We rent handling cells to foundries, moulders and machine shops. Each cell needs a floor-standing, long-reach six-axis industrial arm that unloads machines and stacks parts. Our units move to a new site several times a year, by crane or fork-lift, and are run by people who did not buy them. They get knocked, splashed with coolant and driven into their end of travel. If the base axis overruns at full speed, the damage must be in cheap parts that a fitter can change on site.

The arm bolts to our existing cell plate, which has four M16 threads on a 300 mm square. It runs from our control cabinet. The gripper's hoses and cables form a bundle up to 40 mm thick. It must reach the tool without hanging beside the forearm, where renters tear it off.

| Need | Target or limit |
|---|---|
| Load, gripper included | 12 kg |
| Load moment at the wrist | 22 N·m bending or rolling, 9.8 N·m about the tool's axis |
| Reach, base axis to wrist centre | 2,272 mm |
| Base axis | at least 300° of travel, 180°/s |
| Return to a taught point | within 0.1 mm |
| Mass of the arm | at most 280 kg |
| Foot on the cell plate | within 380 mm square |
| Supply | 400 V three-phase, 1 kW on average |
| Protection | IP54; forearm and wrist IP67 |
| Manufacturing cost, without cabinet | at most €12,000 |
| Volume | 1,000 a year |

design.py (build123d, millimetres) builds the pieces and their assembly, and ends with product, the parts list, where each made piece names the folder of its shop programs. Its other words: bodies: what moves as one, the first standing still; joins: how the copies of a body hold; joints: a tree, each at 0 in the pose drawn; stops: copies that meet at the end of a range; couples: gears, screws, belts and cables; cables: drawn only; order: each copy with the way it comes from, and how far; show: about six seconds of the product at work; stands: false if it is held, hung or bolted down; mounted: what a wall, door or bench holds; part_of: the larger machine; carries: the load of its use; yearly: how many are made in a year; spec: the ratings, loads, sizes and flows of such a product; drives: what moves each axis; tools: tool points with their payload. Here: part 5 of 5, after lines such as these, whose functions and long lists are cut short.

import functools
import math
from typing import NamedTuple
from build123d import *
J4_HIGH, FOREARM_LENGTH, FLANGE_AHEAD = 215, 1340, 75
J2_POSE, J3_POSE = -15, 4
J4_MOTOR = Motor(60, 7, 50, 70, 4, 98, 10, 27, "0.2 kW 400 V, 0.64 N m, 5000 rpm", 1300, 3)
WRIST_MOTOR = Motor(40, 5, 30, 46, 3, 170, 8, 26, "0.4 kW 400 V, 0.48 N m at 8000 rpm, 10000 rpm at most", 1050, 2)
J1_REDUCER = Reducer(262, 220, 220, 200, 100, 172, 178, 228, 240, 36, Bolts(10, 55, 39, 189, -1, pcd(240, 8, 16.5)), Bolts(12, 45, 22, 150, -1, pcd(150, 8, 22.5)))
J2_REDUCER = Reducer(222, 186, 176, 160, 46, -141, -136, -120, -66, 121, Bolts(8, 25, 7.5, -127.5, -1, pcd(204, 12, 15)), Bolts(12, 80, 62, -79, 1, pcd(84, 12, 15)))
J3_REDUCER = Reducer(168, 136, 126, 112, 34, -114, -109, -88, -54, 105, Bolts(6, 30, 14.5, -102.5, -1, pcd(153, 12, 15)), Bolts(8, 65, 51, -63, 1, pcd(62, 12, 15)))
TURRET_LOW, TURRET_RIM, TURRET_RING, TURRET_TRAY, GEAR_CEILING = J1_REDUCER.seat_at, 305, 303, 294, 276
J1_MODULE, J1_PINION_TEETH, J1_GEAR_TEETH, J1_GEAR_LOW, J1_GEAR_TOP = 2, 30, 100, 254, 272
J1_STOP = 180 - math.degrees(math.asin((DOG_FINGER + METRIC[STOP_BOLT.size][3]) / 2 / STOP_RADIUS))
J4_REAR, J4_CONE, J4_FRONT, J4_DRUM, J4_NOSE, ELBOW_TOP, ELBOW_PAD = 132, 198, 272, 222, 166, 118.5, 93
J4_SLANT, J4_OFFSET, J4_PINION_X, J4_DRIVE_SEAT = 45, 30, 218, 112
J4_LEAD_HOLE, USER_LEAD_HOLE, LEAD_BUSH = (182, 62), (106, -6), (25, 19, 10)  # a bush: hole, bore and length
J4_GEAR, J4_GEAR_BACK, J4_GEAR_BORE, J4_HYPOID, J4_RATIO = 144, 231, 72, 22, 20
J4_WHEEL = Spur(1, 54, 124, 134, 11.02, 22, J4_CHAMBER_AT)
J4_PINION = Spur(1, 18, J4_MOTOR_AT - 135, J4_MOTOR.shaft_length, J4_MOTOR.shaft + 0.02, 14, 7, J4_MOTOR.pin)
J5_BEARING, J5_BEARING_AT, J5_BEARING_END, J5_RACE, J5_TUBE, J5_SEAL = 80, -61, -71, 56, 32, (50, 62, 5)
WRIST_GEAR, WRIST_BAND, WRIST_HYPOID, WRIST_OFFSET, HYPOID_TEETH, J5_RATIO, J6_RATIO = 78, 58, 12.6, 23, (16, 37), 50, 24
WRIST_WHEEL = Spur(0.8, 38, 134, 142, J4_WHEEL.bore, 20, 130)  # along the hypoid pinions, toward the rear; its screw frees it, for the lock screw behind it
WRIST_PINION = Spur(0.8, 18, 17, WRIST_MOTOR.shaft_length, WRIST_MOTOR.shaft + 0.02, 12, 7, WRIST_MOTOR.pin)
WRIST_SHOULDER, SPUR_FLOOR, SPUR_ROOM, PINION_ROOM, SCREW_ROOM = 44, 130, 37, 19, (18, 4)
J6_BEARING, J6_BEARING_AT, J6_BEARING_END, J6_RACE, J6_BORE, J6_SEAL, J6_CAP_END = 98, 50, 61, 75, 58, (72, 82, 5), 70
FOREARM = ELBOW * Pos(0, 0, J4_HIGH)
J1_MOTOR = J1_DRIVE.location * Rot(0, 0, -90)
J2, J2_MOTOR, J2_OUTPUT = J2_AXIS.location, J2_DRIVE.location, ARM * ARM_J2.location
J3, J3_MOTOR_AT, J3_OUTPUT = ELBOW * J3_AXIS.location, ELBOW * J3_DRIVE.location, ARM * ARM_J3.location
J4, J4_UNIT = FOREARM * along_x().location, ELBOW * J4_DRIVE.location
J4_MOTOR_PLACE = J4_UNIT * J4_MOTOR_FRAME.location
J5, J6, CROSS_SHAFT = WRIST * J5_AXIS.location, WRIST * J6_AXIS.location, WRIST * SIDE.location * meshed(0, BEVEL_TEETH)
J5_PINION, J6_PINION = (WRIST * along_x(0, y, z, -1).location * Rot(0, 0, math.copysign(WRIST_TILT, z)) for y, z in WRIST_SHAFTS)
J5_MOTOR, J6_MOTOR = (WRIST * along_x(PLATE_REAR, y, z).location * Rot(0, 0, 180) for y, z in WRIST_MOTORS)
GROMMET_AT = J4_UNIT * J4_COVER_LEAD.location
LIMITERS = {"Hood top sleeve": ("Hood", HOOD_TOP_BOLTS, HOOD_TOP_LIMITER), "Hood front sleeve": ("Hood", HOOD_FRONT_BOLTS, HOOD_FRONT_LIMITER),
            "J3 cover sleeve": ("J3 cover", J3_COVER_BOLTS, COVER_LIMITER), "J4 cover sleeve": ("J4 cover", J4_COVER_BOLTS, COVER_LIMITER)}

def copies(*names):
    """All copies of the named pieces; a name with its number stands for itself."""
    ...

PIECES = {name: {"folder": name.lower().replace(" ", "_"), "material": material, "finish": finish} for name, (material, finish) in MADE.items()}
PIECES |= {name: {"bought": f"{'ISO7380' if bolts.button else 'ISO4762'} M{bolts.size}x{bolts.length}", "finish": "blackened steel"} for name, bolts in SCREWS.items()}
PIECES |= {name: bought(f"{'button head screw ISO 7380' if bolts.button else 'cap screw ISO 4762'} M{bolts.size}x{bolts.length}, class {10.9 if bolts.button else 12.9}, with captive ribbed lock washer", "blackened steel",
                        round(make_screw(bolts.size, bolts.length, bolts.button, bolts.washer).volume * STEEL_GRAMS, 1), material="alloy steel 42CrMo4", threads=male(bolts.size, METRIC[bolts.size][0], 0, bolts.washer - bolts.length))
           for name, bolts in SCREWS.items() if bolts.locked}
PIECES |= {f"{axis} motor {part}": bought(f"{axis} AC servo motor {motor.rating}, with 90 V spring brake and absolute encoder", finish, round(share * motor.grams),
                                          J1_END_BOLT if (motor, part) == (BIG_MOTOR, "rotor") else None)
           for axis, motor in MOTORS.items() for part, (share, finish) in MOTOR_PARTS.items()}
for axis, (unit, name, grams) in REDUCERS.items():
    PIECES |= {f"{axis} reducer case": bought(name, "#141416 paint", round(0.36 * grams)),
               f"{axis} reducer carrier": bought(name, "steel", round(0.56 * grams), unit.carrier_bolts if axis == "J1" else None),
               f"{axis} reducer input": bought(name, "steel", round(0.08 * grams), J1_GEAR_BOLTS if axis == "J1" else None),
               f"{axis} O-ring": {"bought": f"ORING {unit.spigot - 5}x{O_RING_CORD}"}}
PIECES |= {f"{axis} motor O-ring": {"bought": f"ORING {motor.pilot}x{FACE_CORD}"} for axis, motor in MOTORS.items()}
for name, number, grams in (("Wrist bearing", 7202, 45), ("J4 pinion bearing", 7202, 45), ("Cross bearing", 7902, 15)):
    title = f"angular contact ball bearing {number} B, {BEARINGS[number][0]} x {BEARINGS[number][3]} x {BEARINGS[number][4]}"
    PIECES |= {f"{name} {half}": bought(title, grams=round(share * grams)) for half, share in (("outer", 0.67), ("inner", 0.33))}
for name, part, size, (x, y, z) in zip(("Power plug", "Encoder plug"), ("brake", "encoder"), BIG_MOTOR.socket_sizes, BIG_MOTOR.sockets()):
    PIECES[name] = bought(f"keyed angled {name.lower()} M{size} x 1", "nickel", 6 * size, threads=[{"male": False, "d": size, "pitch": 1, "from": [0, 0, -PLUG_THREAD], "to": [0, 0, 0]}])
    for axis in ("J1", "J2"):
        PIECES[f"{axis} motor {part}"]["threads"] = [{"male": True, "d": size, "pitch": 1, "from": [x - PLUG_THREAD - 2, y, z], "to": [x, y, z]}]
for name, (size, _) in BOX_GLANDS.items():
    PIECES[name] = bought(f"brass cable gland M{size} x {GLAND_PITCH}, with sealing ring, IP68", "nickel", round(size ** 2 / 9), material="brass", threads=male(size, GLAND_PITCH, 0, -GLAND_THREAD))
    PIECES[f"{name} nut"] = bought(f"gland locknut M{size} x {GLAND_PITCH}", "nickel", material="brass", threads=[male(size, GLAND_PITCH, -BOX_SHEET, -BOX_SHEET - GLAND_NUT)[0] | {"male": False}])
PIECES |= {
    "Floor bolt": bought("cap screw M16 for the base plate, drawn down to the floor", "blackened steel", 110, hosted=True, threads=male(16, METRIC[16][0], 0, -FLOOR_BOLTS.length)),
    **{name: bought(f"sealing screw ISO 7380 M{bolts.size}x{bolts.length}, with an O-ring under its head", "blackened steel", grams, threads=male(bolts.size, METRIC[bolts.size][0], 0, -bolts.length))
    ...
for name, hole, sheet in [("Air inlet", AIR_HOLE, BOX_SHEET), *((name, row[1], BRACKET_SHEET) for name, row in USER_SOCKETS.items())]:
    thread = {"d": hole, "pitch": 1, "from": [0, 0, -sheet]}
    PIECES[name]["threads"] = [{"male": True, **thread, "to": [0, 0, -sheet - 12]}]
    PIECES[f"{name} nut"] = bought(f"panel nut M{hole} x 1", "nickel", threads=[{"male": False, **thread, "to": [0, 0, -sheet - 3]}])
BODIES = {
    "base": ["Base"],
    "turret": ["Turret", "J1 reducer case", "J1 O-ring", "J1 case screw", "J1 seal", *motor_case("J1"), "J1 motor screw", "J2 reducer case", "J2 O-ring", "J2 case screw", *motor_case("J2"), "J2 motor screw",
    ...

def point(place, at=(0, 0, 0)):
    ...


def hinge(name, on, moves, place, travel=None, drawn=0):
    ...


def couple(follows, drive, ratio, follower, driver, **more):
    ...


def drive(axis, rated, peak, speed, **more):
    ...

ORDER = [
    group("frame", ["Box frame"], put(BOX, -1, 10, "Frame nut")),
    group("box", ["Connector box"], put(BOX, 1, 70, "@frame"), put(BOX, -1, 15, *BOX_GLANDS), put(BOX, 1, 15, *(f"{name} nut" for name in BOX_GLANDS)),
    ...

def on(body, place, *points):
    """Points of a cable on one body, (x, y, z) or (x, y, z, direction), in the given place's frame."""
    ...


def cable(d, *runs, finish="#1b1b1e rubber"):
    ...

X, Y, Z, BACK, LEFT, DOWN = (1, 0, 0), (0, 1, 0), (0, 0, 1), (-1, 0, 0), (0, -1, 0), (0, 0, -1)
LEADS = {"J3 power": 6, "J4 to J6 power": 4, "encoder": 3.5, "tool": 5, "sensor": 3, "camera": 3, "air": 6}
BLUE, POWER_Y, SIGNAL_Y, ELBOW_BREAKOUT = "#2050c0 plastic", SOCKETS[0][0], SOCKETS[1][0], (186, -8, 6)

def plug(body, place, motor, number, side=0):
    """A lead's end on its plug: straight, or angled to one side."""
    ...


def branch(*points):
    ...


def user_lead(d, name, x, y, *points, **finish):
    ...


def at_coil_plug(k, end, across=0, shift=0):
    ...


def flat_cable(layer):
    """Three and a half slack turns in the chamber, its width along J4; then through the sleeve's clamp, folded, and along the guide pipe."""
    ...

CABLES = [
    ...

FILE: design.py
    *(cable(LEADS[name], branch((168, -16, 30, Z), (J4_LEAD_HOLE[0] + dx, 24, J4_LEAD_HOLE[1], Y), (J4_LEAD_HOLE[0] + dx, 50, J4_LEAD_HOLE[1], Y)),
            on("elbow", GROMMET_AT, (dx, 0, 6, DOWN), (dx, 0, -6, DOWN)), on("elbow", J4_UNIT, (3, 25 - 4 * number, 200 + 20 * number, Z)), plug("elbow", J4_MOTOR_PLACE, J4_MOTOR, number, -1))
      for name, dx, number in (("J4 to J6 power", -2, 0), ("encoder", 2.5, 1))),
    user_lead(LEADS["tool"], "Signal socket", 0, 5), user_lead(LEADS["sensor"], "Sensor socket", 4, -4, (102, -4, 142)), user_lead(LEADS["camera"], "Camera socket", -1, -6, (76, -6, 146)),
    user_lead(LEADS["air"], "Air outlet", -6, -1, (74, -2, 120), finish=BLUE),
    *(cable(LEADS[name], branch(), at_coil_plug(0, -1, across, shift)) for name, across in (("J4 to J6 power", -6), ("encoder", 2)) for shift in (-3, 3)),
    flat_cable(-1), flat_cable(1),
    *(cable(LEADS[name], at_coil_plug(1, 1, -way * 3, -3 + 6 * number), on("forearm", FOREARM, (1006, y, way * 2, (2, -1, 0))), plug("forearm", place, WRIST_MOTOR, number, way))
      for place, way in ((J5_MOTOR, 1), (J6_MOTOR, -1)) for name, number, y in (("J4 to J6 power", 0, -85), ("encoder", 1, -80)))]

product = {
    "name": "Six-axis industrial arm, 12 kg, 2272 mm", "yearly": 1000, "pieces": PIECES, "bodies": {body: copies(*names) for body, names in BODIES.items()},
    "joins": [[*copies(a, b), "press"] for a, b in (
        ("J1 seal", "Turret"), ("J4 seal", "Elbow housing"), ("J5 seal", "Wrist body"), ("J6 seal", "J6 cap"), ("Wear sleeve", "Wrist head"), ("J4 pinion pin", "J4 pinion"),
        ("Wrist pinion pin-1", "Wrist pinion-1"), ("Wrist pinion pin-2", "Wrist pinion-2"), ("J6 ring gear", "Cross bevel"), ("J4 seal ring", "J4 sleeve"), ("J6 inner seal", "J6 bearing inner ring"),
        ("J4 dowel", "J4 pinion housing"), ("J4 diamond pin", "J4 pinion housing"), ("J5 dowel-1", "J5 hub"), ("J5 dowel-2", "J5 hub"), ("Head dowel", "J5 hub"), ("Plate dowel", "Forearm"), ("Plate diamond pin", "Forearm"),
        ("Wrist dowel", "Wrist motor plate"), ("Wrist diamond pin", "Wrist motor plate"), *((limiter, cover) for name, (cover, *_) in LIMITERS.items() for limiter in copies(name)),
        ("Clamp nut-1", "Clamp plate-1"), ("Clamp nut-2", "Clamp plate-2"), *((nut, "Connector panel") for nut in copies("Panel nut")), *((nut, "Box frame") for nut in copies("Frame nut")),
        *((outer, "J4 pinion housing") for outer in copies("J4 pinion bearing outer")), ("Lead bracket nut", "Lead bracket"), ("V-ring", "Guide flange"), ("Lead bush-1", "Elbow housing"), ("Lead bush-2", "Elbow housing"), ("Guide O-ring", "Guide pipe"),
        ("Coil plug-1", "Elbow housing"), ("Coil plug-2", "Forearm"))]
    + [["Guide pipe-1", "Guide flange-1", "glue"], ["Foam strip-1", "Forearm cover-1", "glue"], ["Box frame-1", "Connector box-1", "weld"]],
    # The controller also limits J2 and J3 together, so that the forearm keeps off the base and the floor, and the conduit's loop stays slack; each range is listed alone
    "joints": [
        hinge("J1", "base", "turret", Pos(0, 0, TURRET_LOW), (-170, 170)), hinge("J2", "turret", "lower arm", J2 * Pos(0, 0, J2_REDUCER.seat_at), (-94, 160), J2_POSE),
        hinge("J3", "lower arm", "elbow", J3 * Pos(0, 0, J3_REDUCER.seat_at), (-290, 185), J3_POSE), hinge("J4", "elbow", "forearm", J4 * Pos(0, 0, J4_FRONT), (-200, 200)),
        hinge("J5", "forearm", "head", J5 * Pos(0, 0, J5_BEARING_AT), (-140, 140)), hinge("J6", "head", "flange", J6 * Pos(0, 0, J6_BEARING_AT), (-270, 270)),
        hinge("J1 input", "turret", "J1 input", Pos(0, 0, TURRET_LOW)), hinge("J1 rotor", "turret", "J1 rotor", J1_MOTOR), hinge("J2 rotor", "turret", "J2 rotor", J2_MOTOR),
        hinge("J3 rotor", "elbow", "J3 rotor", J3_MOTOR_AT), hinge("J4 shaft", "elbow", "J4 shaft", J4_UNIT * Pos(0, 0, J4_DRIVE_SEAT)), hinge("J4 rotor", "elbow", "J4 rotor", J4_MOTOR_PLACE),
        hinge("J5 shaft", "forearm", "J5 shaft", J5_PINION * Pos(0, 0, SPUR_FLOOR)), hinge("J5 rotor", "forearm", "J5 rotor", J5_MOTOR),
        hinge("cross shaft", "head", "cross shaft", J5 * Pos(0, 0, J5_BEARING_AT)), hinge("J6 shaft", "forearm", "J6 shaft", J6_PINION * Pos(0, 0, SPUR_FLOOR)), hinge("J6 rotor", "forearm", "J6 rotor", J6_MOTOR)],
    "stops": [{"joint": "J1", "at": round(way * J1_STOP, 1), "between": copies("Stop dog", "Stop bolt")} for way in (-1, 1)],
    # The cross shaft's ring gear rides on the head, so the J6 motor also turns with J5, as the J6 drive says; the couples list J6 alone
    "couples": [
        couple("J1 input", "J1", J1_REDUCER.ratio, "J1 reducer input", "J1 reducer carrier", unit=True), couple("J1 rotor", "J1 input", J1_GEAR_TEETH / J1_PINION_TEETH, "J1 pinion", "J1 gear"),
        couple("J2 rotor", "J2", -J2_REDUCER.ratio, "J2 reducer input", "J2 reducer carrier", unit=True), couple("J3 rotor", "J3", J3_REDUCER.ratio, "J3 reducer input", "J3 reducer carrier", unit=True),
        couple("J4 shaft", "J4", J4_RATIO, "J4 hypoid pinion", "J4 ring gear", unit=True), couple("J4 rotor", "J4 shaft", J4_WHEEL.teeth / J4_PINION.teeth, "J4 pinion", "J4 wheel"),
        couple("J5 shaft", "J5", J5_RATIO, "J5 hypoid pinion", "J5 ring gear", unit=True), couple("J5 rotor", "J5 shaft", WRIST_WHEEL.teeth / WRIST_PINION.teeth, "Wrist pinion-1", "Wrist wheel-1"),
        couple("cross shaft", "J6", 1, "Cross bevel", "Output bevel"), couple("J6 shaft", "cross shaft", J6_RATIO, "J6 hypoid pinion", "J6 ring gear", unit=True),
        couple("J6 rotor", "J6 shaft", WRIST_WHEEL.teeth / WRIST_PINION.teeth, "Wrist pinion-2", "Wrist wheel-2")],
    # J5 also bears the torque of J6, 22 + 9.8 N m at the wrist's rating; with both at full speed the J6 motor turns 9900 rpm
    "drives": [drive("J1", 1000, 2500, 210), drive("J2", 1200, 3100, 210), drive("J3", 430, 1100, 265), drive("J4", 30, 100, 420), drive("J5", 35, 80, 450), drive("J6", 17, 35, 720, **{"with": "J5"})],
    "tools": [{"on": "Tool flange-1", "at": point(J6, (0, 0, FLANGE_AHEAD)), "payload_kg": 12}],
    "carries": [{"on": ["Tool flange-1"], "newtons": 118}], "cables": CABLES, "order": ORDER,
    "show": [{"move": {"J1": -55, "J2": 50, "J3": -5, "J5": 60}, "seconds": 1.4}, {"move": {"J2": 65, "J3": 0, "J5": 36, "J6": 90}, "seconds": 0.7},
             {"move": {"J2": 20, "J3": 0, "J5": 80}, "seconds": 0.8}, {"move": {"J1": 120, "J2": 40, "J3": -45, "J4": 100, "J5": -60, "J6": -180}, "seconds": 1.7},
             {"move": {"J1": 0, "J2": 0, "J3": 0, "J4": 0, "J5": 0, "J6": 0}, "seconds": 1.5}],
    "stands": False, "mounted": copies("Base"), "part_of": "robot cell",  # a product of its own, bolted to the cell's base plate
    "spec": {"grams": 250000, "volts": 400, "watts": 1000, "ip": 54}}
